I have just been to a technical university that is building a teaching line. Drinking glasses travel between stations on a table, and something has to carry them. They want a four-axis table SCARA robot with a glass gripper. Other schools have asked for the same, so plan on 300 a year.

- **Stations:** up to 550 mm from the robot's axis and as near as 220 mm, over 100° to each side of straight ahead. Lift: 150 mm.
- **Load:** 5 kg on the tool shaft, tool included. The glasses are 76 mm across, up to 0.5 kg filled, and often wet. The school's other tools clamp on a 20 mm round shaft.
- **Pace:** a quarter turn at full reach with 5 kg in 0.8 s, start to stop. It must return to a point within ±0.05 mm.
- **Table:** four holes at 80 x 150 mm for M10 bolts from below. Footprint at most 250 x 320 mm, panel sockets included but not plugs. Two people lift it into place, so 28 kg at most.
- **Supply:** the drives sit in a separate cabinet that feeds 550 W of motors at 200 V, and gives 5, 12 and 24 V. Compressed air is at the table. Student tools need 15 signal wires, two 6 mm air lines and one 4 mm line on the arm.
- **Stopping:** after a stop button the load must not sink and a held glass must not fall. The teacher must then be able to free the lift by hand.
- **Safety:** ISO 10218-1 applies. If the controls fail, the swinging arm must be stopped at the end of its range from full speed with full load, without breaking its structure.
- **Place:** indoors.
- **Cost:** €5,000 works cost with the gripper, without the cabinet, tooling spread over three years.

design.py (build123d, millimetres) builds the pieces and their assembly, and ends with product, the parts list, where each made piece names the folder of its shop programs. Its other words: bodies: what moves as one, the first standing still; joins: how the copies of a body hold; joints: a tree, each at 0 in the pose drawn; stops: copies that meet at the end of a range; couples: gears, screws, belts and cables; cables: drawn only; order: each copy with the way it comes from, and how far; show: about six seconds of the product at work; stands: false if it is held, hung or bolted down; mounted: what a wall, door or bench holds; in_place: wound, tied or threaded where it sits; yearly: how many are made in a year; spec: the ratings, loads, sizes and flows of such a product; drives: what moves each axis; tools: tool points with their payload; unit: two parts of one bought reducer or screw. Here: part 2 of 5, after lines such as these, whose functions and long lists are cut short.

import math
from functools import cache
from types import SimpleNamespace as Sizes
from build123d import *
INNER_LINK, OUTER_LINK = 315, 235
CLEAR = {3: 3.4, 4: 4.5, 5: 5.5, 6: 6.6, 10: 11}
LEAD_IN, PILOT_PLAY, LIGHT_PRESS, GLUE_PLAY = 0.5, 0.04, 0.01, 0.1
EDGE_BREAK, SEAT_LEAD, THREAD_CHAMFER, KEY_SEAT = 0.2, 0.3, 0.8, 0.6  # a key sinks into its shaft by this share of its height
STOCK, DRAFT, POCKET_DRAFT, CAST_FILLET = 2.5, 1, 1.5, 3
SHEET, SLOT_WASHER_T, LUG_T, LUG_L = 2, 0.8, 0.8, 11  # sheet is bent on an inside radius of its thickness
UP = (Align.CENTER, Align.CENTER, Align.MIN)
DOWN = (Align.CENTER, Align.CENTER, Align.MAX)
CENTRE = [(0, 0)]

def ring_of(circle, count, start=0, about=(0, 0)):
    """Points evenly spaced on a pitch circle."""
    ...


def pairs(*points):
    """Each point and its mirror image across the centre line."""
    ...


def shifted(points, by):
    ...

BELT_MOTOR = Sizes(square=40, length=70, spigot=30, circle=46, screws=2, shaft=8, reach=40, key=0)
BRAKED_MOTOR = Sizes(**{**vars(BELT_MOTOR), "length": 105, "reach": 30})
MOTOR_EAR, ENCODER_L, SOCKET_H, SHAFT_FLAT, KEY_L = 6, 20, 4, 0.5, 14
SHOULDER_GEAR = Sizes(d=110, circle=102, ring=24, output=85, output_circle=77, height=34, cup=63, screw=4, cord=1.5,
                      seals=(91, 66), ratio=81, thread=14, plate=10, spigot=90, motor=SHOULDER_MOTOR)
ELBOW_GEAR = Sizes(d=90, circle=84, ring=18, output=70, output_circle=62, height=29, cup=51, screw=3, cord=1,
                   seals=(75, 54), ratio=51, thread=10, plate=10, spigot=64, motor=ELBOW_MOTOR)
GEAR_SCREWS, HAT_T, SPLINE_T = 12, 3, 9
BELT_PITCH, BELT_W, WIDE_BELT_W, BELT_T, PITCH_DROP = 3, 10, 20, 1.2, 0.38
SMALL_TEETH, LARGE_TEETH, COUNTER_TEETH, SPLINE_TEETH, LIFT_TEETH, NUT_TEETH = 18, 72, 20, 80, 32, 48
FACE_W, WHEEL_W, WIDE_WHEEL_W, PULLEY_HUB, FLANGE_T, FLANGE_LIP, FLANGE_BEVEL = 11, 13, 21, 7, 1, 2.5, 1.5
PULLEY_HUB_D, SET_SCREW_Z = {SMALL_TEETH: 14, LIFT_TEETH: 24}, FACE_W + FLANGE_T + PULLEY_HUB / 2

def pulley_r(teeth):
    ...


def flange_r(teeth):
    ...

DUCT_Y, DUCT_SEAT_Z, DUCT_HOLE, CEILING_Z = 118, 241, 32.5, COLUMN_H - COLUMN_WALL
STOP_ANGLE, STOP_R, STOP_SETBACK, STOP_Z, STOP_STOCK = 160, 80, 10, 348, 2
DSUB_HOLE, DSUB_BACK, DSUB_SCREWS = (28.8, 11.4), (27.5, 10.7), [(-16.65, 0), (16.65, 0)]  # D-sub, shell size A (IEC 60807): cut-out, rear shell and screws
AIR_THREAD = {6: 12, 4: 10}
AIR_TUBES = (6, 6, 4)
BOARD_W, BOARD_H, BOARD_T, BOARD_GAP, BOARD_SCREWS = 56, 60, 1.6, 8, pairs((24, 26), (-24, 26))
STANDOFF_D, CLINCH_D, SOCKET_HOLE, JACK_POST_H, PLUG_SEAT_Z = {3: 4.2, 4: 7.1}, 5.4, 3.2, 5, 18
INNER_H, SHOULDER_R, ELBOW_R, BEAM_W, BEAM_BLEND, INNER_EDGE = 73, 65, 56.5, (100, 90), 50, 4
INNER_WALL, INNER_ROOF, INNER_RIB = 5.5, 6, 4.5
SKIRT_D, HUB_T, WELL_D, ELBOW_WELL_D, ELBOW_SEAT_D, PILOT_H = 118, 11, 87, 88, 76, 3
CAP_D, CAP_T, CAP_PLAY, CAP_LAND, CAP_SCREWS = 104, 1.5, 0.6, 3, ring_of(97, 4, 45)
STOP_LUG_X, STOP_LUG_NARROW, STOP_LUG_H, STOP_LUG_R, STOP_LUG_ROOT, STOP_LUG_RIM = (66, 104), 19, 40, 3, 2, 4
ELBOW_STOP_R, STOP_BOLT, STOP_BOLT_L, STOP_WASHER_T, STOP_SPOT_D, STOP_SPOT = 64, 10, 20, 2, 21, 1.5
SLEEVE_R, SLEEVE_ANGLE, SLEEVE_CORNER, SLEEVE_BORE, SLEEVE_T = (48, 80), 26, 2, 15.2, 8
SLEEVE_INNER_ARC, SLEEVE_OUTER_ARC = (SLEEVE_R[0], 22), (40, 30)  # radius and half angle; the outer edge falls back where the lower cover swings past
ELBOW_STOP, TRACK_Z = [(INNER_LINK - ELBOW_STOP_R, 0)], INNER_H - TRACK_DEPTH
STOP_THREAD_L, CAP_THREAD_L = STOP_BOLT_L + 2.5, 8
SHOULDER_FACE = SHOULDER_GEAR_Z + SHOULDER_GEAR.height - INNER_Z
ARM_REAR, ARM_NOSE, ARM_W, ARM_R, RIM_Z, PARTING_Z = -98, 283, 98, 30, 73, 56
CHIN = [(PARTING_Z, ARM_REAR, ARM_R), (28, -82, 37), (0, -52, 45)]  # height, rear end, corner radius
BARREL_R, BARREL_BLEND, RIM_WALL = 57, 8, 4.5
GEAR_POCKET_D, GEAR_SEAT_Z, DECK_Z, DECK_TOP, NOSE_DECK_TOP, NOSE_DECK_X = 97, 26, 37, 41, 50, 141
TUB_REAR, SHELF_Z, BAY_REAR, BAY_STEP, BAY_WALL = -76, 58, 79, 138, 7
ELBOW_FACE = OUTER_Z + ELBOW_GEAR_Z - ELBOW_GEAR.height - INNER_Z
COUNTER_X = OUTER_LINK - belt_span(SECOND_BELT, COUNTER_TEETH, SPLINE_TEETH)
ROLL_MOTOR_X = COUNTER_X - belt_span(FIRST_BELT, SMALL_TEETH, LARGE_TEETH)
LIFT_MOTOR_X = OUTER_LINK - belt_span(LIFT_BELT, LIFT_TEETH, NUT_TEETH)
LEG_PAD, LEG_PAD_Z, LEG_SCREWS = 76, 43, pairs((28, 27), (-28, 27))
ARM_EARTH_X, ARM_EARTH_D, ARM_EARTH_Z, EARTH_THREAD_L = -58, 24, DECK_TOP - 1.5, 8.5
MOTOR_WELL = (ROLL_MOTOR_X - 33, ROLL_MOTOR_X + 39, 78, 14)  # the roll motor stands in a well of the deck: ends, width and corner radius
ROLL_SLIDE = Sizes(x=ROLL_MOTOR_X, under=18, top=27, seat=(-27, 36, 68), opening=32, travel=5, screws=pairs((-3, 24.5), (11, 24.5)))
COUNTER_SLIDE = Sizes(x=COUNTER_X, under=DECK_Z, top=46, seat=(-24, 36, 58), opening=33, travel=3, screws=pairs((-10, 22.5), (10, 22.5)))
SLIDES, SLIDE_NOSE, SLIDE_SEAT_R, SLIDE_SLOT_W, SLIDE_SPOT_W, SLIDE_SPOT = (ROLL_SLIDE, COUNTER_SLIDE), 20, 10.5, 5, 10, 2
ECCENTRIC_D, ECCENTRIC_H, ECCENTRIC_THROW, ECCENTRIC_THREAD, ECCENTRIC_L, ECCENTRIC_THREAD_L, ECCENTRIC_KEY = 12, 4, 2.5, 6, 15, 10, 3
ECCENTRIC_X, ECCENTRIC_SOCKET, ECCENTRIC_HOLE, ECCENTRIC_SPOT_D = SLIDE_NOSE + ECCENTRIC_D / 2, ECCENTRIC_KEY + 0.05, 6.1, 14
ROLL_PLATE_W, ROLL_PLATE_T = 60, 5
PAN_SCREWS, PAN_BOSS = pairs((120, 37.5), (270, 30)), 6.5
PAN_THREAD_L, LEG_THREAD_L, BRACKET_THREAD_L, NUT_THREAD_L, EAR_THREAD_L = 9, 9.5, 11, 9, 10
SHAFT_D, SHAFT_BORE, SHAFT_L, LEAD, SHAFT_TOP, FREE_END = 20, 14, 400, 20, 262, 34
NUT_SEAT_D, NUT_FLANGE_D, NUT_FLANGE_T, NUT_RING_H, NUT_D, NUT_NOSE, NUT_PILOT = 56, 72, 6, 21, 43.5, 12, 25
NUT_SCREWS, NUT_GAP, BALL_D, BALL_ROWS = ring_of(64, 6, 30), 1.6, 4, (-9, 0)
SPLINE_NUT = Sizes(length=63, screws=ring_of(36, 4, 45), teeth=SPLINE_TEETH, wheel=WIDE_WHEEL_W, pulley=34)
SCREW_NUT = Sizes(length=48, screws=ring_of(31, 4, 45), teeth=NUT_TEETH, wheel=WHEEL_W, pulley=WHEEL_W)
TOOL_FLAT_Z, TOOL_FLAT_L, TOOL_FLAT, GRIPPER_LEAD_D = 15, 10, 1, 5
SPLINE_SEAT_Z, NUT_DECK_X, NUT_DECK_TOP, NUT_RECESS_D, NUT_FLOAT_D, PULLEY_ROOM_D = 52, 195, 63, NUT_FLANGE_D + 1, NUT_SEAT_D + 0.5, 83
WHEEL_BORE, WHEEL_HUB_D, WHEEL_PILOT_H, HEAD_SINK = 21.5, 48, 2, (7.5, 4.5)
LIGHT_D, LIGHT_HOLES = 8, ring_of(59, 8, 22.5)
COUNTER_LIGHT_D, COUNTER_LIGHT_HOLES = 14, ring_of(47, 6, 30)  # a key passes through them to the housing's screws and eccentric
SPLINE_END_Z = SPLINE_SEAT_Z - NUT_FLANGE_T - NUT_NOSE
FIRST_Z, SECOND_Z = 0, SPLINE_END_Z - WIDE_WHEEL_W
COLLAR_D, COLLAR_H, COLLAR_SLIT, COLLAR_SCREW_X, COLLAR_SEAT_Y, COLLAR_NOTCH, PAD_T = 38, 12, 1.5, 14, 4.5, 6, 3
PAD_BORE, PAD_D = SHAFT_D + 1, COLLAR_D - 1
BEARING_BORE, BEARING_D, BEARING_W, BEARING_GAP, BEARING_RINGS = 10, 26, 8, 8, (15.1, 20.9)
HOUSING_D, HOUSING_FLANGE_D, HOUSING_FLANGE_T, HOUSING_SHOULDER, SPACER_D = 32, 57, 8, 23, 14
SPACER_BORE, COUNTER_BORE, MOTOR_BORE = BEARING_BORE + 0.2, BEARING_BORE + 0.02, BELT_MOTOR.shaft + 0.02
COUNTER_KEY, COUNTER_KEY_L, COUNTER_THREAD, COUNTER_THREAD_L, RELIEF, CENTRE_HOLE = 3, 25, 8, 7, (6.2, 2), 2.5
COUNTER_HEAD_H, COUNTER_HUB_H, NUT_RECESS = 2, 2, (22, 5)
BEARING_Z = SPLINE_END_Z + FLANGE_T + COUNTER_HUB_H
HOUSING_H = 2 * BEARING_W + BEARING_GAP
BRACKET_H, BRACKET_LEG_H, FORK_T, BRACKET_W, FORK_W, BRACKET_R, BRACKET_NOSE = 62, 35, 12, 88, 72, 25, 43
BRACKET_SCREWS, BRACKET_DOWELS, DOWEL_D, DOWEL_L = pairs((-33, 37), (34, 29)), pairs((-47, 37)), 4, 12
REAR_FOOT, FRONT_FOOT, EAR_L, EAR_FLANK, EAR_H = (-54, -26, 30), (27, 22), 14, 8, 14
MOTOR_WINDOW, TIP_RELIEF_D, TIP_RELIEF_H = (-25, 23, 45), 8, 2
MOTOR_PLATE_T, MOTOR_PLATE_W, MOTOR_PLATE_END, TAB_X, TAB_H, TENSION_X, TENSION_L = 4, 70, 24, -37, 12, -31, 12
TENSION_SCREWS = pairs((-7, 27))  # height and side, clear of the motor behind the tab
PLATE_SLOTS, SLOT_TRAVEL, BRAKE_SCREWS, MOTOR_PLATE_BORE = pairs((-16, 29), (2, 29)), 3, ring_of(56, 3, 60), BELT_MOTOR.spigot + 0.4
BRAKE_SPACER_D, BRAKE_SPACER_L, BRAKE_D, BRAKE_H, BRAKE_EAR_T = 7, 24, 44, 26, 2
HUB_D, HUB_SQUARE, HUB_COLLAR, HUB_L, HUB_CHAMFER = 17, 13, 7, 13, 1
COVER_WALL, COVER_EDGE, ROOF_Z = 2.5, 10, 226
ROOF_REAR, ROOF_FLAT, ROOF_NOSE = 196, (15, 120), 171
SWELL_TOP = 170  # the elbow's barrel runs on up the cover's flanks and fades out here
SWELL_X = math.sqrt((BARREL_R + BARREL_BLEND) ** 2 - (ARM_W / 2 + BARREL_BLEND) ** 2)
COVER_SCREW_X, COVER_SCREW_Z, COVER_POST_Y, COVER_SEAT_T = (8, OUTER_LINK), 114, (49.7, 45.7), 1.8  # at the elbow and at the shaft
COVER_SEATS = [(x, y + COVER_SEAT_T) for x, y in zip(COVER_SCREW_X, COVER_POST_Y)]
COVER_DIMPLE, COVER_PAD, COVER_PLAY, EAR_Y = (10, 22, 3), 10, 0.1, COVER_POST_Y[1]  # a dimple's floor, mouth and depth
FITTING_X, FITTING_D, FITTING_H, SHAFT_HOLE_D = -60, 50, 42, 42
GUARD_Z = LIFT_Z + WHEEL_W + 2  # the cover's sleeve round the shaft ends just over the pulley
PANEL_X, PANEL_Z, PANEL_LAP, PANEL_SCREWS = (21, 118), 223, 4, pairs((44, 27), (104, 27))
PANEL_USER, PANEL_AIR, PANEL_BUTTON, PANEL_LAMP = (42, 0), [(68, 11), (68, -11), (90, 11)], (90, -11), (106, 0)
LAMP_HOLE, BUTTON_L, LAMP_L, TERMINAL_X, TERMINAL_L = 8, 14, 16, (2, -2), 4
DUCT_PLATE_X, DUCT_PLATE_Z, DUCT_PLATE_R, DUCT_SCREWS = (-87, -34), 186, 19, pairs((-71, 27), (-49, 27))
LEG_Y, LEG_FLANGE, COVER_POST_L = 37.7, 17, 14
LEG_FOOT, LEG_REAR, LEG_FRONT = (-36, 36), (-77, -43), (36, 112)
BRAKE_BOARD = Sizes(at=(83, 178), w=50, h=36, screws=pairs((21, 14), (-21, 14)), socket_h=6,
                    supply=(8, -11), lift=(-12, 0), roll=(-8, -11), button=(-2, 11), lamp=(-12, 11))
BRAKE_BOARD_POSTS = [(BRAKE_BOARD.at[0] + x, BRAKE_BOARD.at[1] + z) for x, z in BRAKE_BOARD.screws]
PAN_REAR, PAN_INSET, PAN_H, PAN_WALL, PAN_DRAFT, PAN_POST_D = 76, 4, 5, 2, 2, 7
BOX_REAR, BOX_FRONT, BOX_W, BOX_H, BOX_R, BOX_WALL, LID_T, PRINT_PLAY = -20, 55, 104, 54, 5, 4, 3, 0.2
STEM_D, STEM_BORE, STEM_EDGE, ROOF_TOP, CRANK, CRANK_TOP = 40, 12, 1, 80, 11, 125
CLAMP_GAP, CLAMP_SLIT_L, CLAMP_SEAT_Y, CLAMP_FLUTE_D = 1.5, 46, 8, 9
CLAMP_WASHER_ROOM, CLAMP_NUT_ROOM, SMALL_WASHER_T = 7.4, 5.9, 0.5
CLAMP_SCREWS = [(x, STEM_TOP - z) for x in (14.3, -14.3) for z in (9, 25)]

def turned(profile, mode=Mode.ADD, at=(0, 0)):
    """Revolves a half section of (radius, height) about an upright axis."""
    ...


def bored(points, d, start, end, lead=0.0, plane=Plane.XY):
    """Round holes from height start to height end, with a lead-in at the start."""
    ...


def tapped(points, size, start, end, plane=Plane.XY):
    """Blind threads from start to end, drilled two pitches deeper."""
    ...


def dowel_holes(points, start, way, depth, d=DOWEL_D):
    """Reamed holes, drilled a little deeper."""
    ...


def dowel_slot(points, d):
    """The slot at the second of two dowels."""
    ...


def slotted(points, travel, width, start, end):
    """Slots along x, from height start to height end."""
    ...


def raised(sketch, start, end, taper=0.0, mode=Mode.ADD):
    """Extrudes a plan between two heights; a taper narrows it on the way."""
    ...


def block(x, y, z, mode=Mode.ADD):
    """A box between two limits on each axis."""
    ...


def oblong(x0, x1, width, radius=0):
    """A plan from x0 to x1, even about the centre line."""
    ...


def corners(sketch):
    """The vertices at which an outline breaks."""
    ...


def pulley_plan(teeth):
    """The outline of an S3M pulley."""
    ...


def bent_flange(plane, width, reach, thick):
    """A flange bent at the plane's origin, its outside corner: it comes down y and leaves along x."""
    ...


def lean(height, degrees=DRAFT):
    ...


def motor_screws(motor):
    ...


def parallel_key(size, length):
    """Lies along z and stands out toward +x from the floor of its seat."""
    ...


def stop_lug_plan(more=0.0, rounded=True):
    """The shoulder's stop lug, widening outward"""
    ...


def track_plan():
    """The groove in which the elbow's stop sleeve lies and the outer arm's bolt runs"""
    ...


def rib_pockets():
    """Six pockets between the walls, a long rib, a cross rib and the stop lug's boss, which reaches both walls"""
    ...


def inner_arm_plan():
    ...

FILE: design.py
def cast_room(plan, start, end, taper):
    """A drafted hollow with a filleted floor."""
    with BuildPart() as room:
        raised(plan, start, end, taper)
        fillet(room.edges().group_by(Axis.Z)[0 if end < start and taper > 0 else -1], CAST_FILLET)
    return room.part


def cast_well(at, r, start, end):
    """A round, drafted hollow with a filleted floor."""
    depth = abs(end - start)
    well = Solid.make_cone(r, r - lean(depth, POCKET_DRAFT), depth, Plane((*at, start), z_dir=(0, 0, end - start)))
    return well.fillet(CAST_FILLET, [well.edges().filter_by(GeomType.CIRCLE).sort_by(SortBy.RADIUS)[0]])


@cache
def inner_arm_outside():
    """The casting's skin, with stock under it and in the well over the shoulder."""
    with BuildPart() as skin:
        raised(inner_arm_plan(), -STOCK, INNER_H, DRAFT)
        fillet(skin.edges().group_by(Axis.Z)[-1], INNER_EDGE)
        add(cast_well((0, 0), WELL_D / 2 - STOCK, INNER_H, SHOULDER_FACE + HUB_T + STOCK), mode=Mode.SUBTRACT)
    return skin.part


def cast_stop_lug():
    """The lug with its stock, as the core forms it"""
    with BuildPart() as lug:
        raised(stop_lug_plan(STOP_STOCK + lean(STOP_LUG_H, POCKET_DRAFT)), -STOCK, -STOP_LUG_H, POCKET_DRAFT)
    return lug.part


@cache
def inner_arm_rooms():
    """The core: the pockets between the ribs, and the hollows under both hubs"""
    with BuildPart() as rooms:
        for face in rib_pockets().faces():
            under_track = face.center().X > INNER_LINK / 2  # the roof keeps its thickness under the stop's groove
            add(cast_room(face, -STOCK, (TRACK_Z if under_track else INNER_H) - INNER_ROOF, POCKET_DRAFT))
        add(cast_well((0, 0), SKIRT_D / 2 - STOCK, -STOCK, SHOULDER_FACE - PILOT_H - STOCK))
        add(cast_well((INNER_LINK, 0), ELBOW_WELL_D / 2, -STOCK, ELBOW_FACE - HUB_T - STOCK))
    return rooms.part


def make_inner_arm():
    elbow = [(INNER_LINK, 0)]
    with BuildPart() as arm:
        add(inner_arm_outside())
        add(inner_arm_rooms(), mode=Mode.SUBTRACT)
        split(bisect_by=Plane.XY)
        lug = raised(stop_lug_plan(), 0, -STOP_LUG_H)
        fillet([e for e in arm.edges().filter_by_position(Axis.Z, 0, 0) if lug.distance_to(e.position_at(0.5)) < 0.1], STOP_LUG_ROOT)
        # The shoulder: skirt, pilot for the circular spline, and the well for its screws under a cap.
        bored(CENTRE, SKIRT_D, 0, SHOULDER_FACE - PILOT_H, LEAD_IN)
        bored(CENTRE, SHOULDER_GEAR.output, SHOULDER_FACE - PILOT_H, SHOULDER_FACE, LEAD_IN)
        bored(CENTRE, WELL_D, INNER_H, SHOULDER_FACE + HUB_T)
        bored(CENTRE, CAP_D + CAP_PLAY, INNER_H, INNER_H - CAP_T, SEAT_LEAD)
        bored(ring_of(SHOULDER_GEAR.output_circle, GEAR_SCREWS), CLEAR[SHOULDER_GEAR.screw], SHOULDER_FACE, SHOULDER_FACE + HUB_T)
        tapped(CAP_SCREWS, 3, INNER_H - CAP_T, INNER_H - CAP_T - CAP_THREAD_L)
        # The elbow: the same, upside down.
        bored(elbow, ELBOW_GEAR.output, INNER_H, ELBOW_FACE, LEAD_IN)
        bored(elbow, ELBOW_SEAT_D, 0, ELBOW_FACE - HUB_T)
        bored(elbow, CAP_D + CAP_PLAY, 0, CAP_T, SEAT_LEAD)
        bored(ring_of(ELBOW_GEAR.output_circle, GEAR_SCREWS, 0, *elbow), CLEAR[ELBOW_GEAR.screw], ELBOW_FACE, ELBOW_FACE - HUB_T)
        tapped(shifted(CAP_SCREWS, INNER_LINK), 3, CAP_T, CAP_T + CAP_THREAD_L)
        raised(track_plan(), TRACK_Z, INNER_H, mode=Mode.SUBTRACT)
        tapped(ELBOW_STOP, STOP_BOLT, TRACK_Z, TRACK_Z - STOP_THREAD_L)
    return arm.part


def make_arm_cap():
    with BuildPart() as cap:
        Cylinder(CAP_D / 2, CAP_T, align=UP)
        bored(CAP_SCREWS, CLEAR[3], 0, CAP_T)
    return cap.part


def sleeve_outline():
    """The stop sleeve's corners, each with its radius: an arc about the elbow's axis and a tighter one outside run out straight into radial ends"""
    def side(apex, r, arc):
        centre, slant = apex - r, math.cos(math.radians(arc))
        end = (r + centre * slant) / math.cos(math.radians(SLEEVE_ANGLE - arc))
        x, y = ring_of(2 * end, 1, SLEEVE_ANGLE)[0]
        return [(x, -y, SLEEVE_CORNER), (centre + r / slant, 0, r), (x, y, SLEEVE_CORNER)]
    return side(SLEEVE_R[1], *SLEEVE_OUTER_ARC) + side(SLEEVE_R[0], *SLEEVE_INNER_ARC)[::-1]


def make_stop_sleeve():
    """Stretched over the head of the stop bolt in its middle"""
    with BuildPart() as sleeve:
        with BuildSketch() as plan:
            Polygon(*[(x, y) for x, y, _ in sleeve_outline()], align=None)
            for x, y, r in sleeve_outline():
                fillet(plan.vertices().sort_by_distance((x, y, 0))[0], r)
        extrude(amount=SLEEVE_T)
        bored([(ELBOW_STOP_R, 0)], SLEEVE_BORE, 0, SLEEVE_T)
    return sleeve.part


# ================================================================ outer arm
def arm_plan(inset=0.0, rear=ARM_REAR, rear_r=ARM_R):
    """The outline at the seam without the elbow's barrel, set in all round."""
    half = ARM_W / 2 - inset
    with BuildSketch() as plan:
        Polygon((rear + inset, -half), (ARM_NOSE - inset, -half), (ARM_NOSE - inset, half), (rear + inset, half), align=None)
        fillet(plan.vertices().group_by(Axis.X)[0], rear_r - inset)
        fillet(plan.vertices().group_by(Axis.X)[-1], ARM_R - inset)
    return plan.sketch


def seam_plan(inset=0.0):
    """The whole outline at the seam."""
    with BuildSketch() as plan:
        add(arm_plan(inset))
        Circle(BARREL_R - inset)
    return plan.sketch


def tub_plan():
    """The room over the deck, out into the barrel and between the four bosses of the nut bracket"""
    with BuildSketch() as plan:
        add(oblong(TUB_REAR, ARM_NOSE - RIM_WALL, ARM_W - 2 * RIM_WALL))
        fillet(plan.vertices().group_by(Axis.X)[0], ARM_R - RIM_WALL)
        Circle(BARREL_R - RIM_WALL)
        with Locations(*pairs((OUTER_LINK + sum(REAR_FOOT[:2]) / 2, REAR_FOOT[2] + 10))):
            Rectangle(REAR_FOOT[1] - REAR_FOOT[0], 20, mode=Mode.SUBTRACT)
        with Locations(*pairs((OUTER_LINK + FRONT_FOOT[0] + 20, FRONT_FOOT[1] + 20))):
            Rectangle(40, 40, mode=Mode.SUBTRACT)
        fillet(corners(plan), 5)
    return plan.sketch


def bay_plan():
    """The belt bay under the roll motor's well, between two bosses of the lower cover"""
    side_x, side_y = PAN_SCREWS[0]
    with BuildSketch() as plan:
        add(oblong(BAY_REAR, COUNTER_X, ARM_W - 2 * BAY_WALL))
        fillet(plan.vertices().group_by(Axis.X)[0], 18)
        with Locations(*pairs((side_x, side_y - PAN_BOSS + 9.5))):
            Rectangle(2 * PAN_BOSS, 20, mode=Mode.SUBTRACT)
        fillet(corners(plan), 5)
    return plan.sketch


def high_bay_plan():
    """The bay's higher front part, for the second belt"""
    nose_x, nose_y = PAN_SCREWS[2]
    with BuildSketch() as plan:
        add(oblong(BAY_STEP, ARM_NOSE - BAY_WALL, ARM_W - 2 * BAY_WALL))
        with Locations(*pairs((nose_x - PAN_BOSS + 20, nose_y - PAN_BOSS + 20))):
            Rectangle(40, 40, mode=Mode.SUBTRACT)
        fillet(corners(plan), 5)
    return plan.sketch


def slide_seat(slide):
    """The milled face that a slide and its eccentric lie on"""
    rear, front, width = slide.seat
    return oblong(slide.x + rear, slide.x + front, width, SLIDE_SEAT_R)


@cache
def outer_arm_outside():
    """The casting's skin, with stock on its rim, and the hollows of the belts, the spline nut and the elbow's gear in its underside."""
    belly = -lean(RIM_Z - PARTING_Z)
    foot = BARREL_R - belly - lean(PARTING_Z)
    with BuildPart() as skin:
        loft([Pos(0, 0, z) * arm_plan(belly + lean(PARTING_Z - z), rear, r) for z, rear, r in CHIN])
        fillet(skin.edges().group_by(Axis.Z)[0], CAST_FILLET - 0.5)
        raised(arm_plan(belly), PARTING_Z, RIM_Z + STOCK, DRAFT)
        turned([(0, 0), (foot - 2, 0), (foot, 2), (BARREL_R - belly, PARTING_Z), (BARREL_R - lean(STOCK), RIM_Z + STOCK), (0, RIM_Z + STOCK)])
        add(cast_room(bay_plan(), ROLL_SLIDE.under, 0, -POCKET_DRAFT), mode=Mode.SUBTRACT)
        add(cast_room(high_bay_plan(), DECK_Z, 0, -POCKET_DRAFT), mode=Mode.SUBTRACT)
        add(cast_well((0, 0), GEAR_POCKET_D / 2 - STOCK, 0, GEAR_SEAT_Z - STOCK), mode=Mode.SUBTRACT)
        add(cast_well((OUTER_LINK, 0), NUT_RECESS_D / 2 - STOCK, DECK_Z, SPLINE_SEAT_Z - STOCK), mode=Mode.SUBTRACT)
    return skin.part


@cache
def outer_arm_room():
    """The core: the tub over the deck with the roll motor's well, less the legs' pad"""
    top = RIM_Z + STOCK
    with BuildPart() as room:
        add(cast_room(tub_plan(), top, DECK_TOP, POCKET_DRAFT))
        add(cast_room(oblong(ARM_REAR + RIM_WALL, 0, ARM_W - 2 * RIM_WALL - 1, ARM_R - RIM_WALL), top, SHELF_Z, POCKET_DRAFT))
        raised(oblong(-LEG_PAD / 2, LEG_PAD / 2, LEG_PAD, 6), DECK_TOP, LEG_PAD_Z + STOCK, 2 * POCKET_DRAFT, Mode.SUBTRACT)
        deck = room.faces().sort_by(Axis.Z)[0]
        fillet([edge for pad in deck.inner_wires() for edge in pad.edges()], 2)
        add(cast_room(oblong(*MOTOR_WELL), DECK_TOP, ROLL_SLIDE.top + STOCK, POCKET_DRAFT))
        with BuildSketch(Plane.XZ):
            Polygon((NOSE_DECK_X - 7, DECK_TOP), (ARM_NOSE, DECK_TOP), (ARM_NOSE, NUT_DECK_TOP), (NUT_DECK_X + 3, NUT_DECK_TOP),
                    (NUT_DECK_X, NOSE_DECK_TOP), (NOSE_DECK_X, NOSE_DECK_TOP), align=None)
        extrude(amount=ARM_W, both=True, mode=Mode.SUBTRACT)
    return room.part


def make_outer_arm():
    gear, shaft = ELBOW_GEAR, [(OUTER_LINK, 0)]
    with BuildPart() as arm:
        add(outer_arm_outside())
        add(outer_arm_room(), mode=Mode.SUBTRACT)
        split(bisect_by=Plane.XY.offset(RIM_Z), keep=Keep.BOTTOM)
        # From below: the elbow gear, the spline nut, room round the two outer pulleys, the stop bolt and the lower cover
        bored(CENTRE, GEAR_POCKET_D, 0, GEAR_SEAT_Z)
        bored(CENTRE, gear.spigot, GEAR_SEAT_Z, LEG_PAD_Z + STOCK, LEAD_IN)
        tapped(ring_of(gear.circle, GEAR_SCREWS), gear.screw, GEAR_SEAT_Z, GEAR_SEAT_Z + gear.thread)
        bored(shaft, PULLEY_ROOM_D, 0, SPLINE_END_Z + 1)
        bored(shaft, NUT_RECESS_D, SPLINE_END_Z, SPLINE_SEAT_Z)
        bored(shaft, NUT_SEAT_D, SPLINE_SEAT_Z, NUT_DECK_TOP, LEAD_IN)
        bored(shifted(NUT_SCREWS, OUTER_LINK), 4, SPLINE_SEAT_Z, NUT_DECK_TOP)
        bored([(ROLL_MOTOR_X, 0)], ROLL_SLIDE.opening, 0, ROLL_SLIDE.top)
        bored([(ELBOW_STOP_R, 0)], STOP_SPOT_D, 0, STOP_SPOT)
        tapped([(ELBOW_STOP_R, 0)], STOP_BOLT, STOP_SPOT, STOP_SPOT + STOP_THREAD_L - STOP_WASHER_T)
        tapped(PAN_SCREWS, 3, 0, PAN_THREAD_L)
        # From above: the seats of the earth lug, the legs, the two slides and the nut bracket
        bored([(ARM_EARTH_X, 0)], ARM_EARTH_D, DECK_TOP + 1, ARM_EARTH_Z)
        tapped([(ARM_EARTH_X, 0)], 4, ARM_EARTH_Z, ARM_EARTH_Z - EARTH_THREAD_L)
        block((-LEG_PAD / 2, LEG_PAD / 2), (-LEG_PAD / 2, LEG_PAD / 2), (LEG_PAD_Z, LEG_PAD_Z + STOCK), Mode.SUBTRACT)
        tapped(LEG_SCREWS, 4, LEG_PAD_Z, LEG_PAD_Z - LEG_THREAD_L)
        slotted([(COUNTER_X, 0)], COUNTER_SLIDE.travel, COUNTER_SLIDE.opening, DECK_Z - 1, NOSE_DECK_TOP)
        for slide in SLIDES:
            screws, eccentric = shifted(slide.screws, slide.x), [(slide.x + ECCENTRIC_X, 0)]
            raised(slide_seat(slide), slide.top, NOSE_DECK_TOP, mode=Mode.SUBTRACT)
            slotted(screws, slide.travel, SLIDE_SPOT_W, 0, slide.under + SLIDE_SPOT)
            slotted(screws, slide.travel, SLIDE_SLOT_W, slide.under, slide.top)
            bored(eccentric, ECCENTRIC_SPOT_D, slide.under, slide.under + SLIDE_SPOT)
            bored(eccentric, ECCENTRIC_HOLE, slide.top, slide.under)
        tapped(shifted(BRACKET_SCREWS, OUTER_LINK), 5, RIM_Z, RIM_Z - BRACKET_THREAD_L)
        dowel_holes(shifted(BRACKET_DOWELS, OUTER_LINK), RIM_Z, -1, DOWEL_L / 2, DOWEL_D - LIGHT_PRESS)
    return arm.part


def bracket_plan(ears=False):
    rear = LIFT_MOTOR_X - OUTER_LINK + TENSION_X
    with BuildSketch() as plan:
        add(oblong(REAR_FOOT[0], BRACKET_NOSE, BRACKET_W))
        fillet(plan.vertices().group_by(Axis.X)[-1], BRACKET_R)
        add(oblong(rear, REAR_FOOT[0], FORK_W))
        fillet([v for v in corners(plan) if abs(v.Y) < BRACKET_W / 2 and v.X > rear], 6.5)
        if ears:
            flank = [(EAR_L / 2 + EAR_FLANK, BRACKET_W / 2), (EAR_L / 2, EAR_Y), (-EAR_L / 2, EAR_Y), (-EAR_L / 2 - EAR_FLANK, BRACKET_W / 2)]
            Polygon(*flank, *[(-x, -y) for x, y in flank], align=None)
    return plan.sketch


def bracket_feet():
    with BuildSketch() as plan:
        with Locations(*pairs((sum(REAR_FOOT[:2]) / 2, REAR_FOOT[2] + 10))):
            Rectangle(REAR_FOOT[1] - REAR_FOOT[0], 20)
        with Locations(*pairs((FRONT_FOOT[0] + 20, FRONT_FOOT[1] + 20))):
            Rectangle(40, 40)
        add(bracket_plan(), mode=Mode.INTERSECT)
    return plan.sketch


def bracket_window():
    x = LIFT_MOTOR_X - OUTER_LINK
    return oblong(x + MOTOR_WINDOW[0], x + MOTOR_WINDOW[1], MOTOR_WINDOW[2], 6.5)


SIDE_PLANES = [Plane((0, 0, 0), x_dir=(-side, 0, 0), z_dir=(0, side, 0)) for side in (1, -1)]


def make_nut_bracket():
    """Carries the lift motor, and the screw nut, which has room to find the shaft's line"""
    seat, ear_top = BRACKET_H - NUT_FLANGE_T, BRACKET_LEG_H + EAR_H
    with BuildPart() as bracket:
        raised(bracket_plan(ears=True), BRACKET_LEG_H, ear_top)
        raised(bracket_plan(), ear_top, BRACKET_H)
        block((-OUTER_LINK, REAR_FOOT[0]), (-BRACKET_W, BRACKET_W), (0, BRACKET_H - FORK_T), Mode.SUBTRACT)
        raised(bracket_feet(), 0, BRACKET_LEG_H)
        raised(bracket_window(), BRACKET_LEG_H, BRACKET_H, mode=Mode.SUBTRACT)
        bored(CENTRE, NUT_RECESS_D, BRACKET_H, seat)
        bored(CENTRE, NUT_FLOAT_D, seat, BRACKET_LEG_H, LEAD_IN)
        tapped(NUT_SCREWS, 4, seat, seat - NUT_THREAD_L)
        bored(shifted(PLATE_SLOTS, LIFT_MOTOR_X - OUTER_LINK), 4, BRACKET_H, BRACKET_H - FORK_T)
        bored(shifted(BRAKE_SCREWS, LIFT_MOTOR_X - OUTER_LINK), TIP_RELIEF_D, BRACKET_H, BRACKET_H - TIP_RELIEF_H)  # room for the brake screws' tips
        bored(BRACKET_SCREWS, CLEAR[5], 0, BRACKET_H)
        dowel_holes(BRACKET_DOWELS, 0, 1, DOWEL_L / 2 + 1)
        raised(dowel_slot(BRACKET_DOWELS, DOWEL_D), 0, DOWEL_L / 2 + 1, mode=Mode.SUBTRACT)
        for plane in SIDE_PLANES:
            tapped([(0, COVER_SCREW_Z - RIM_Z)], 4, EAR_Y, EAR_Y - EAR_THREAD_L, plane)
    return bracket.part


# ================================================================ lift and roll drives
def make_motor_plate():
    """Carries the lift motor. It slides under four screws; the two screws in its tab draw the belt tight."""
    t = MOTOR_PLATE_T
    with BuildPart() as plate:
        block((TAB_X + t, MOTOR_PLATE_END), (-MOTOR_PLATE_W / 2, MOTOR_PLATE_W / 2), (0, t))
        bent_flange(Plane((TAB_X - t, 0, t), x_dir=(0, 0, -1), z_dir=(0, -1, 0)), MOTOR_PLATE_W, TAB_H + t, t)
        bored(CENTRE, MOTOR_PLATE_BORE, 0, t)
        with BuildSketch():
            with Locations(*PLATE_SLOTS):
                SlotCenterToCenter(SLOT_TRAVEL, CLEAR[4])
        extrude(amount=t, mode=Mode.SUBTRACT)
        bored(motor_screws(BELT_MOTOR) + BRAKE_SCREWS, 4, 0, t)
        bored(TENSION_SCREWS, 4, -TAB_X, t - TAB_X, plane=Plane.ZY)
    return plate.part


def roll_plate_plan():
    with BuildSketch() as plan:
        add(oblong(-SLIDE_NOSE, SLIDE_NOSE, ROLL_PLATE_W, 3))
        Circle(MOTOR_PLATE_BORE / 2, mode=Mode.SUBTRACT)
    return plan.sketch


def make_roll_plate():
    """Carries the roll motor; four screws from below draw it down on the well's floor."""
    with BuildPart() as plate:
        raised(roll_plate_plan(), 0, ROLL_PLATE_T)
        bored(motor_screws(BRAKED_MOTOR) + ROLL_SLIDE.screws, 4, 0, ROLL_PLATE_T)
    return plate.part


def make_tension_eccentric():
    """Its disc pushes a slide back and so draws a roll belt tight. A hex key turns it from below, against the drag of its lock nut."""
    r, tip = ECCENTRIC_THREAD / 2, -ECCENTRIC_L
    with BuildPart() as eccentric:
        turned([(0, tip), (r - THREAD_CHAMFER, tip), (r, tip + THREAD_CHAMFER), (r, 0), (0, 0)])
        with Locations((0, ECCENTRIC_THROW)):
            Cylinder(ECCENTRIC_D / 2, ECCENTRIC_H, align=UP)
        bored(CENTRE, ECCENTRIC_KEY, tip, tip + ECCENTRIC_KEY + 1)
        with BuildSketch(Plane.XY.offset(tip)):
            RegularPolygon(ECCENTRIC_SOCKET / 2, 6, major_radius=False)
        extrude(amount=ECCENTRIC_KEY, mode=Mode.SUBTRACT)
    return eccentric.part


def motor_pulley(teeth):
    """A stock pulley: teeth from z = 0, a flange at each end, and a hub with two set screws above."""
    rim, hub, top = flange_r(teeth), PULLEY_HUB_D[teeth] / 2, FACE_W + FLANGE_T + PULLEY_HUB
    with BuildPart() as pulley:
        raised(pulley_plan(teeth), 0, FACE_W)
        turned([(0, -FLANGE_T), (rim, -FLANGE_T), (rim, -SEAT_LEAD), (rim - FLANGE_BEVEL, 0), (0, 0)])
        turned([(0, FACE_W), (rim - FLANGE_BEVEL, FACE_W), (rim, FACE_W + SEAT_LEAD), (rim, FACE_W + FLANGE_T), (hub, FACE_W + FLANGE_T), (hub, top), (0, top)])
        bored(CENTRE, MOTOR_BORE, top, -FLANGE_T, SEAT_LEAD)
        for plane in (Plane.YZ, SIDE_PLANES[0]):
            bored([(0, SET_SCREW_Z)], 3, hub, 0, plane=plane)
    return pulley.part


def make_small_flange():
    """Guides the second belt over the counter pinion; its hub bears on the lower bearing's inner ring."""
    rim, hub, top = flange_r(COUNTER_TEETH), SPACER_D / 2, FLANGE_T + COUNTER_HUB_H
    with BuildPart() as flange:
        turned([(0, 0), (rim - FLANGE_BEVEL, 0), (rim, SEAT_LEAD), (rim, FLANGE_T), (hub, FLANGE_T), (hub, top), (0, top)])
        bored(CENTRE, SPACER_BORE, 0, top)
    return flange.part


def nut_pulley(nut, holes=()):
    """Its pilot points down from z = 0 into the nut; the screws sink below the face that the collar's pad meets."""
    pilot, top = (NUT_PILOT - PILOT_PLAY) / 2, nut.pulley
    with BuildPart() as pulley:
        raised(pulley_plan(nut.teeth), 0, nut.wheel)
        if top > nut.wheel:
            Cylinder(WHEEL_HUB_D / 2, top, align=UP)
        turned([(0, 0), (pilot, 0), (pilot, LEAD_IN - WHEEL_PILOT_H), (pilot - LEAD_IN, -WHEEL_PILOT_H), (0, -WHEEL_PILOT_H)])
        bored(CENTRE, WHEEL_BORE, top, -WHEEL_PILOT_H)
        bored(nut.screws, CLEAR[4], 0, top)
        bored(nut.screws, HEAD_SINK[0], top, top - HEAD_SINK[1])
        if holes:
            bored(holes, LIGHT_D, 0, nut.wheel)
    return pulley.part


def make_screw_nut_pulley():
    return nut_pulley(SCREW_NUT)


def make_spline_nut_pulley():
    return nut_pulley(SPLINE_NUT, LIGHT_HOLES)


def keyed_bore(top):
    bored(CENTRE, COUNTER_BORE, top, 0, SEAT_LEAD)
    block((0, (COUNTER_BORE + COUNTER_KEY) / 2), (-COUNTER_KEY / 2, COUNTER_KEY / 2), (0, top), Mode.SUBTRACT)


def make_counter_pulley():
    """Its boss is the counter pinion's lower flange; the countershaft's nut lies in its underside."""
    top = SECOND_Z - FIRST_Z
    with BuildPart() as pulley:
        raised(pulley_plan(LARGE_TEETH), 0, FACE_W)
        Cylinder(flange_r(COUNTER_TEETH), top, align=UP)
        keyed_bore(top)
        bored(CENTRE, NUT_RECESS[0], 0, NUT_RECESS[1])
        bored(COUNTER_LIGHT_HOLES, COUNTER_LIGHT_D, 0, FACE_W)
    return pulley.part


def make_counter_pinion():
    with BuildPart() as pinion:
        raised(pulley_plan(COUNTER_TEETH), 0, WIDE_WHEEL_W)
        keyed_bore(WIDE_WHEEL_W)
    return pinion.part


COUNTER_NUT_Z = FIRST_Z + NUT_RECESS[1]
COUNTER_KEY_Z = (COUNTER_NUT_Z + SPLINE_END_Z) / 2
JOURNAL_FOOT, JOURNAL_TOP = COUNTER_NUT_Z + LEAD_IN, BEARING_Z + HOUSING_H

def make_countershaft():
    """A headed pin: its nut clamps both inner rings, the spacer, the flange and the two keyed pulleys."""
    head, r, thread = SPACER_D / 2, BEARING_BORE / 2, COUNTER_THREAD / 2
    tip, relief, top = JOURNAL_FOOT - COUNTER_THREAD_L, JOURNAL_FOOT - RELIEF[1], JOURNAL_TOP + COUNTER_HEAD_H
    with BuildPart() as shaft:
        turned([(0, tip + CENTRE_HOLE), (CENTRE_HOLE * math.tan(math.radians(30)), tip), (thread - THREAD_CHAMFER, tip), (thread, tip + THREAD_CHAMFER),
                (thread, relief), (RELIEF[0] / 2, relief), (RELIEF[0] / 2, JOURNAL_FOOT), (r - SEAT_LEAD, JOURNAL_FOOT), (r, JOURNAL_FOOT + SEAT_LEAD),
                (r, JOURNAL_TOP), (head, JOURNAL_TOP), (head, top), (0, top)])
        with Locations((r - KEY_SEAT * COUNTER_KEY, 0, COUNTER_KEY_Z)):
            add(parallel_key(COUNTER_KEY, COUNTER_KEY_L), mode=Mode.SUBTRACT)
    return shaft.part


def make_countershaft_housing():
    """The eccentric pushes on the flat of its flange."""
    body, rim, seat, c, flange = HOUSING_D / 2, HOUSING_FLANGE_D / 2, (BEARING_D - LIGHT_PRESS) / 2, LEAD_IN, COUNTER_SLIDE.top - BEARING_Z
    with BuildPart() as housing:
        turned([(seat + c, 0), (body - c, 0), (body, c), (body, flange), (rim, flange), (rim, flange + HOUSING_FLANGE_T), (body, flange + HOUSING_FLANGE_T),
                (body, HOUSING_H), (seat + c, HOUSING_H), (seat, HOUSING_H - c), (seat, HOUSING_H - BEARING_W), (HOUSING_SHOULDER / 2, HOUSING_H - BEARING_W),
                (HOUSING_SHOULDER / 2, BEARING_W), (seat, BEARING_W), (seat, c)])
        block((SLIDE_NOSE, rim), (-rim, rim), (0, HOUSING_H), Mode.SUBTRACT)
        bored(COUNTER_SLIDE.screws, 4, flange, flange + HOUSING_FLANGE_T)
    return housing.part


def sleeve(bore, outside, length):
    with BuildPart() as part:
        Cylinder(outside / 2, length, align=UP)
        bored(CENTRE, bore, 0, length)
    return part.part


def make_bearing_spacer():
    return sleeve(SPACER_BORE, SPACER_D, BEARING_GAP)


def make_brake_spacer():
    return sleeve(CLEAR[4], BRAKE_SPACER_D, BRAKE_SPACER_L)


def make_brake_hub():
    with BuildPart() as hub:
        turned([(0, 0), (HUB_D / 2, 0), (HUB_D / 2, HUB_L - HUB_CHAMFER), (HUB_D / 2 - HUB_CHAMFER, HUB_L), (0, HUB_L)])
        with BuildSketch(Plane.XY.offset(HUB_COLLAR)):
            Circle(HUB_D)
            Rectangle(HUB_SQUARE, HUB_SQUARE, mode=Mode.SUBTRACT)
        extrude(amount=HUB_L, mode=Mode.SUBTRACT)
        bored(CENTRE, MOTOR_BORE, 0, HUB_L, SEAT_LEAD)
        for plane in (Plane.YZ, SIDE_PLANES[0]):
            bored([(0, HUB_COLLAR / 2)], 4, HUB_D / 2, 0, plane=plane)
    return hub.part


def brake_body():
    """Magnet, springs and pressure plate round the room of the disc."""
    with BuildPart() as brake:
        Cylinder(BRAKE_D / 2, BRAKE_H, align=UP)
        with BuildSketch():
            for x, y in BRAKE_SCREWS:
                SlotCenterPoint((0.8 * x, 0.8 * y), (x, y), 10)
        extrude(amount=BRAKE_EAR_T)
        block((-5, 5), (-BRAKE_D / 2 - SOCKET_H, 1 - BRAKE_D / 2), (BRAKE_H - 10, BRAKE_H - 2))
        bored(BRAKE_SCREWS, CLEAR[4], 0, BRAKE_EAR_T)
        bored(CENTRE, HUB_D + 3, 0, BRAKE_H - 10)
        bored(CENTRE, BRAKE_D - 5, 6.45, 10.55)
    return brake.part


def brake_disc():
    with BuildPart() as disc:
        with BuildSketch(Plane.XY.offset(6.5)):
            Circle(BRAKE_D / 2 - 3)
            Rectangle(HUB_SQUARE + 0.1, HUB_SQUARE + 0.1, mode=Mode.SUBTRACT)
        extrude(amount=4)
    return disc.part


def belt(span, small, large, width=BELT_W):
    """The belt's back, round a small pulley at the origin and a large one on +x; its teeth are not drawn"""
    with BuildPart() as part:
        with BuildSketch():
            for back, mode in ((BELT_T, Mode.ADD), (0.02, Mode.SUBTRACT)):
                r, big = pulley_r(small) + back, pulley_r(large) + back
                s = (big - r) / span
                c = math.sqrt(1 - s * s)
                with BuildLine():
                    ThreePointArc((-r * s, r * c), (-r, 0), (-r * s, -r * c))
                    Line((-r * s, -r * c), (span - big * s, -big * c))
                    ThreePointArc((span - big * s, -big * c), (span + big, 0), (span - big * s, big * c))
                    Line((span - big * s, big * c), (-r * s, r * c))
                make_face(mode=mode)
        extrude(amount=width)
    return part.part


SPLINE_TRACKS = [(SHAFT_D / 2 * math.sin(math.radians(a)), SHAFT_D / 2 * math.cos(math.radians(a))) for a in (25, -25, 155, -155)]


def screw_spline_shaft():
    """Hollow, with one helical and four straight grooves; the tool end is 20 h7, with a flat and a conical seat."""
    r, first, turns = SHAFT_D / 2, FREE_END + COLLAR_H + 4, 17
    with BuildPart() as shaft:
        turned([(SHAFT_BORE / 2, 0), (r - LEAD_IN, 0), (r, LEAD_IN), (r, SHAFT_L - LEAD_IN), (r - LEAD_IN, SHAFT_L), (SHAFT_BORE / 2, SHAFT_L)])
        with BuildSketch(Plane.XZ, mode=Mode.PRIVATE) as groove:
            with Locations((r + 0.5, first)):
                Circle(1.9)
        turn = Solid.sweep(groove.sketch.face(), Wire([Edge.make_helix(LEAD, LEAD, r + 0.5, (0, 0, first))]), is_frenet=True)
        for k in range(turns):
            add(Pos(0, 0, k * LEAD) * turn, mode=Mode.SUBTRACT)
        bored(SPLINE_TRACKS, 2.2, 0, SHAFT_L)
        block((-r, r), (-r, TOOL_FLAT - r), (TOOL_FLAT_Z - TOOL_FLAT_L / 2, TOOL_FLAT_Z + TOOL_FLAT_L / 2), Mode.SUBTRACT)
        with Locations(Plane.YZ), Locations((0, TOOL_FLAT_Z, r)):
            Cone(0, 1.5, 1.5, align=DOWN, mode=Mode.SUBTRACT)
    return shaft.part


def ball_rows(play=0.0, mode=Mode.ADD):
    with Locations(*[(0, 0, z) for z in BALL_ROWS]):
        Torus((NUT_D + NUT_GAP) / 2, BALL_D / 2 + play, mode=mode)


def nut_bearing():
    """Two rows of balls in their cage."""
    with BuildPart() as bearing:
        ball_rows()
        with Locations((0, 0, BALL_ROWS[0])):
            add(sleeve(NUT_D + NUT_GAP - 0.6, NUT_D + NUT_GAP + 0.6, BALL_ROWS[1] - BALL_ROWS[0]))
    return bearing.part


def nut_ring():
    """The flanged outer ring of a nut's two-row bearing; the flange lies on z = 0."""
    bore, seat, foot = NUT_D / 2 + NUT_GAP, (NUT_SEAT_D - PILOT_PLAY) / 2, NUT_FLANGE_T - NUT_RING_H
    with BuildPart() as ring:
        turned([(bore, foot), (seat - LEAD_IN, foot), (seat, foot + LEAD_IN), (seat, 0), (NUT_FLANGE_D / 2, 0), (NUT_FLANGE_D / 2, NUT_FLANGE_T), (bore, NUT_FLANGE_T)])
        ball_rows(0.04, Mode.SUBTRACT)
        bored(NUT_SCREWS, CLEAR[4], 0, NUT_FLANGE_T)
    return ring.part


def rotary_nut(nut, tracks=()):
    """A nut with the two races of its bearing, placed as its outer ring is; the balls on the shaft are not drawn"""
    top = NUT_FLANGE_T + NUT_NOSE
    with BuildPart() as part:
        with Locations((0, 0, top)):
            Cylinder(NUT_D / 2, nut.length, align=DOWN)
        ball_rows(0.01, Mode.SUBTRACT)
        bored(CENTRE, SHAFT_D + 0.08, top, top - nut.length)
        if tracks:
            with Locations(*[(x, y, top - 8) for x, y in tracks]):
                Cylinder(1.06, nut.length - 16, align=DOWN)
        bored(CENTRE, NUT_PILOT, top, top - WHEEL_PILOT_H - 0.5)
        bored(nut.screws, 4, top, top - 10)
    return part.part


def make_stop_collar():
    r, c, plane = COLLAR_D / 2, LEAD_IN, SIDE_PLANES[1]
    screw = [(COLLAR_SCREW_X, COLLAR_H / 2)]
    with BuildPart() as collar:
        turned([(0, 0), (r - c, 0), (r, c), (r, COLLAR_H - c), (r - c, COLLAR_H), (0, COLLAR_H)])
        bored(CENTRE, SHAFT_D, COLLAR_H, 0, c)
        block((0, r), (-COLLAR_SLIT / 2, COLLAR_SLIT / 2), (0, COLLAR_H), Mode.SUBTRACT)
        bored(screw, 4, 0, -r, plane=plane)
        bored(screw, CLEAR[4], 0, r, plane=plane)
        with BuildSketch(plane.offset(COLLAR_SEAT_Y)):
            with Locations((COLLAR_SCREW_X + COLLAR_NOTCH / 2, COLLAR_H / 2)):
                SlotCenterToCenter(COLLAR_NOTCH, HEAD_SINK[0])
        extrude(amount=r, mode=Mode.SUBTRACT)
    return collar.part


def make_collar_pad():
    return sleeve(PAD_BORE, PAD_D, PAD_T)


# ================================================================ covers and panel
def swell_section(inset, z):
    """A slice of the cover over the elbow: at the seam it has the barrel's outline with its blends, higher up straight flanks."""
    r, half, blend = BARREL_R - inset, ARM_W / 2 - inset - lean(z - RIM_Z), BARREL_BLEND + inset
    meet = SWELL_X * r / (r + blend)
    with BuildSketch(Plane.XY.offset(z)) as section:
        with BuildLine():
            for way in (1, -1):
                crest = math.sqrt(r * r - meet * meet) if z == RIM_Z else half
                points = [(way * x, way * y) for x, y in ((SWELL_X, half), (meet, crest), (-meet, crest), (-SWELL_X, half))]
                for start, end, radius in zip(points, points[1:], (blend, -r, blend)):
                    RadiusArc(start, end, radius) if z == RIM_Z else Line(start, end)
                Line(points[-1], (-way * SWELL_X, -way * half))
        make_face()
    return section.sketch


def cover_swell(inset):
    return Solid.make_loft([swell_section(inset, z).wire() for z in (RIM_Z, SWELL_TOP)], ruled=True)


@cache
def cover_body(inset=0.0):
    """The cover's skin, or with an inset the room inside it: drafted sides that swell over the elbow, under a flat crown that falls to both ends."""
    top, rear, nose = ROOF_Z - inset, ARM_REAR - 2, ARM_NOSE + 2
    with BuildPart() as body:
        raised(arm_plan(inset), RIM_Z, ROOF_Z + 1, DRAFT)
        with BuildSketch(Plane.XZ):
            with BuildLine():
                Line((ROOF_FLAT[0], top), (ROOF_FLAT[1], top))
                TangentArc((ROOF_FLAT[1], top), (nose, ROOF_NOSE - 1.25 * inset), tangent=(1, 0))
                Polyline((nose, ROOF_NOSE - 1.25 * inset), (nose, 0), (rear, 0), (rear, ROOF_REAR - inset))
                Spline((rear, ROOF_REAR - inset), (ROOF_FLAT[0], top), tangents=((1, 0.22), (1, 0)))
            make_face()
        extrude(amount=ARM_W, both=True, mode=Mode.INTERSECT)
        roof = body.faces().filter_by(lambda f: f.normal_at().Z > 0.5)
        sides = body.faces().filter_by(lambda f: 0 < f.normal_at().Z < 0.5)
        fillet([e for e in roof.edges() if e in sides.edges()], COVER_EDGE - inset)
        block((-SWELL_X, SWELL_X), (-ARM_W, ARM_W), (RIM_Z, SWELL_TOP), Mode.SUBTRACT)
        add(cover_swell(inset))
    return body.part


@cache
def cover_room():
    """The inside, less the sleeve round the shaft that keeps fingers from the lift belt, and two flat pads behind the screws at the elbow"""
    r, foot = SHAFT_HOLE_D / 2 + COVER_WALL, COVER_SCREW_Z - COVER_PAD / 2
    with BuildPart() as room:
        add(cover_body(COVER_WALL))
        with Locations((OUTER_LINK, 0, GUARD_Z)):
            Cone(r, r + lean(ROOF_Z - GUARD_Z), ROOF_Z - GUARD_Z, align=UP, mode=Mode.SUBTRACT)
        fillet(shaft_hole_rim(room), COVER_WALL / 2)
        x, face = COVER_SCREW_X[0], COVER_POST_Y[0] + COVER_PLAY + lean(COVER_PAD / 2)
        raised(oblong(x - COVER_PAD / 2, x + COVER_PAD / 2, 2 * face), foot, foot + COVER_PAD, DRAFT)
        for side in (1, -1):
            raised(Pos(x, side * (face + COVER_PAD / 2)) * oblong(-COVER_PAD / 2, COVER_PAD / 2, COVER_PAD), foot, SWELL_TOP, -DRAFT, Mode.SUBTRACT)
    return room.part


def shaft_hole_rim(body):
    """The edges in which the sleeve round the shaft meets the roof."""
    def on_rim(edge):
        points = [edge.position_at(t) for t in (0.1, 0.5, 0.9)]
        return all(p.Z > GUARD_Z + 1 and math.hypot(p.X - OUTER_LINK, p.Y) < SHAFT_HOLE_D / 2 + 2 * COVER_WALL for p in points) and edge.geom_type != GeomType.LINE
    return body.edges().filter_by(on_rim)


@cache
def cover_outside():
    """The skin with the well round the shaft, whose mouth is rounded."""
    with BuildPart() as skin:
        add(cover_body())
        with Locations((OUTER_LINK, 0, GUARD_Z)):
            Cone(SHAFT_HOLE_D / 2, SHAFT_HOLE_D / 2 + lean(ROOF_Z - GUARD_Z), ROOF_Z - GUARD_Z, align=UP, mode=Mode.SUBTRACT)
        fillet(shaft_hole_rim(skin), 1.5 * COVER_WALL)
    return skin.part


def cover_openings():
    """The windows in the roof: conduit fitting and user panel."""
    with BuildPart() as openings:
        with Locations((FITTING_X, 0, ROOF_NOSE - 20)):
            Cone(FITTING_D / 2 + 0.2, FITTING_D / 2 + 1.6, 80, align=UP)
        raised(oblong(PANEL_X[0] + PANEL_LAP, PANEL_X[1] - PANEL_LAP, 2 * (LEG_Y - PANEL_LAP), 5), ROOF_Z + 1, PANEL_Z - 1, DRAFT)
    return openings.part


def cover_dimples(side):
    """The two screw seats on one side, as the mould's slide forms them."""
    floor, mouth, depth = COVER_DIMPLE
    with BuildPart() as dimples:
        with Locations(SIDE_PLANES[side < 0]), Locations(*[(-side * x, COVER_SCREW_Z, y) for x, y in COVER_SEATS]):
            Cone(floor / 2, mouth / 2, depth, align=UP)
            Cylinder(CLEAR[4] / 2, COVER_WALL, align=DOWN)
    return dimples.part


def make_arm_cover():
    with BuildPart() as cover:
        add(cover_outside())
        add([cover_room(), cover_openings(), cover_dimples(1), cover_dimples(-1)], mode=Mode.SUBTRACT)
    return cover.part


def pan_body(inset=0.0):
    with BuildPart() as body:
        raised(arm_plan(PAN_INSET + inset, PAN_REAR - PAN_INSET), 0, inset - PAN_H, PAN_DRAFT)
        fillet(body.edges().group_by(Axis.Z)[0], 3 - inset)
    return body.part


def make_lower_cover():
    """Closes the belt bay and the spline nut."""
    with BuildPart() as pan:
        add(pan_body())
        add(pan_body(PAN_WALL), mode=Mode.SUBTRACT)
        with Locations(*PAN_SCREWS):
            Cone(PAN_POST_D / 2 + 0.1, PAN_POST_D / 2, PAN_H - PAN_WALL, align=DOWN)
        bored(PAN_SCREWS, CLEAR[3], 0, -PAN_H)
        bored([(OUTER_LINK, 0)], SHAFT_HOLE_D, 0, -PAN_H)
    return pan.part


# Each flange of a leg: its ends, the height of its outer face, and the way its web runs on.
LEG_FLANGES = [(LEG_FOOT, LEG_PAD_Z, 1), (LEG_REAR, DUCT_PLATE_Z - SHEET, -1), (LEG_FRONT, PANEL_Z - SHEET, -1)]


def leg_web():
    """A leg's Y-shaped web between the starts of its three bends, as (x, height)"""
    foot, rear, front = [z + way * 2 * SHEET for _, z, way in LEG_FLANGES]
    return [(LEG_FOOT[0], foot), (LEG_FOOT[1], foot), (LEG_FOOT[1], 130), (LEG_FRONT[1], 155), (LEG_FRONT[1], front), (LEG_FRONT[0], front),
            (LEG_FRONT[0], front - 20), (-10, 140), (LEG_REAR[1], rear - 15), (LEG_REAR[1], rear), (LEG_REAR[0], rear), (LEG_REAR[0], rear - 20), (LEG_FOOT[0], 110)]


def make_left_leg():
    """Holds the duct plate, the user panel and the cover's rear screw"""
    with BuildPart() as leg:
        with BuildSketch(Plane.XZ.offset(-LEG_Y)):
            Polygon(*leg_web(), align=None)
        extrude(amount=SHEET)
        for (x0, x1), z, way in LEG_FLANGES:
            bent_flange(Plane(((x0 + x1) / 2, LEG_Y, z), x_dir=(0, -1, 0), z_dir=(-way, 0, 0)), x1 - x0, LEG_FLANGE, SHEET)
        bored(LEG_SCREWS[::2], CLEAR[4], LEG_PAD_Z, LEG_PAD_Z + SHEET)
        bored(DUCT_SCREWS[::2], CLINCH_D, DUCT_PLATE_Z, DUCT_PLATE_Z - 2 * SHEET)
        bored(PANEL_SCREWS[::2], CLINCH_D, PANEL_Z, PANEL_Z - 2 * SHEET)
        bored([(-COVER_SCREW_X[0], COVER_SCREW_Z)], STANDOFF_D[4], LEG_Y - SHEET, LEG_Y, plane=SIDE_PLANES[0])
    return leg.part


def make_right_leg():
    """It also carries the brake board"""
    with BuildPart() as leg:
        add(make_left_leg())
        mirror(about=Plane.XZ, mode=Mode.REPLACE)
        bored(BRAKE_BOARD_POSTS, STANDOFF_D[3], LEG_Y - SHEET, LEG_Y, plane=SIDE_PLANES[1])
    return leg.part


def make_brake_board():
    """Hands the 24 V lead on to the two brakes, their release button and the lamp"""
    with BuildPart() as board:
        raised(oblong(-BRAKE_BOARD.w / 2, BRAKE_BOARD.w / 2, BRAKE_BOARD.h), 0, BOARD_T)
        bored(BRAKE_BOARD.screws, SOCKET_HOLE, 0, BOARD_T)
    return board.part


def make_duct_plate():
    """Carries the conduit's fitting under the cover"""
    with BuildPart() as plate:
        with BuildSketch() as plan:
            add(oblong(*DUCT_PLATE_X, 2 * LEG_Y))
            fillet(plan.vertices().group_by(Axis.X)[0], DUCT_PLATE_R)
            fillet(plan.vertices().group_by(Axis.X)[-1], 3)
        extrude(amount=SHEET)
        bored([(FITTING_X, 0)], DUCT_HOLE, 0, SHEET)
        bored(DUCT_SCREWS, CLEAR[4], 0, SHEET)
    return plate.part


PANEL_SOCKET_SCREWS = [(PANEL_USER[0] + y, PANEL_USER[1] + x) for x, y in DSUB_SCREWS]


def user_panel_plan():
    with BuildSketch() as plan:
        add(oblong(*PANEL_X, 2 * LEG_Y, 5))
        with Locations(PANEL_USER):
            RectangleRounded(*DSUB_HOLE, 2, rotation=90, mode=Mode.SUBTRACT)
        for points, d in ((PANEL_SCREWS, CLEAR[4]), ([PANEL_BUTTON, PANEL_LAMP], LAMP_HOLE + 0.4),
                          *(([at], AIR_THREAD[tube] + 0.4) for at, tube in zip(PANEL_AIR, AIR_TUBES))):
            with Locations(*points):
                Circle(d / 2, mode=Mode.SUBTRACT)
    return plan.sketch


def make_user_panel():
    with BuildPart() as panel:
        raised(user_panel_plan(), 0, SHEET)
        bored(PANEL_SOCKET_SCREWS, SOCKET_HOLE, 0, SHEET)
    return panel.part


# ================================================================ gripper
def clamp_pockets(plane, flats, start, end):
    """Three sides of a hexagon round each of the clamp's screws, open to the outside, under a roof that clears the washer."""
    tip, roof = lean(flats, 30), CLAMP_WASHER_ROOM / 2
    outline = [(-tip, 0), (-tip / 2, -flats / 2), (2 * flats, -flats / 2), (2 * flats, roof), (lean(roof, 30) - tip, roof)]
    with BuildSketch(plane.offset(start), mode=Mode.PRIVATE) as pockets:
        for x, z in CLAMP_SCREWS:
            Polygon(*[(x + math.copysign(1, x) * u, z + v) for u, v in outline], align=None)
    extrude(pockets.sketch, end - start, dir=plane.z_dir, mode=Mode.SUBTRACT)


def clamp_half(side):
    """Cuts one half of the shaft clamp: screw holes, and seats for the heads (side 1) or the nuts (side -1), whose washers slide in under them."""
    plane, nut_y = SIDE_PLANES[side < 0], CLAMP_SEAT_Y + SMALL_WASHER_T + PRINT_PLAY
    bored(CLAMP_SCREWS, CLEAR[3], 0, STEM_D, plane=plane)
    clamp_pockets(plane, CLAMP_WASHER_ROOM, CLAMP_SEAT_Y, STEM_D if side > 0 else nut_y)
    if side < 0:
        clamp_pockets(plane, CLAMP_NUT_ROOM, nut_y, STEM_D)


def stem_crank(inset=0.0, mode=Mode.ADD):
    """The tube's leaning foot, or with an inset the room inside it."""
    with BuildSketch(Plane((CRANK + 2, 0, BOX_H + LID_T)), mode=Mode.PRIVATE) as foot:
        Circle(STEM_D / 2 + 2 - inset)
    with BuildSketch(Plane.XY.offset(CRANK_TOP), mode=Mode.PRIVATE) as knee:
        Circle(STEM_D / 2 - inset)
    loft([foot.sketch, knee.sketch], mode=mode)
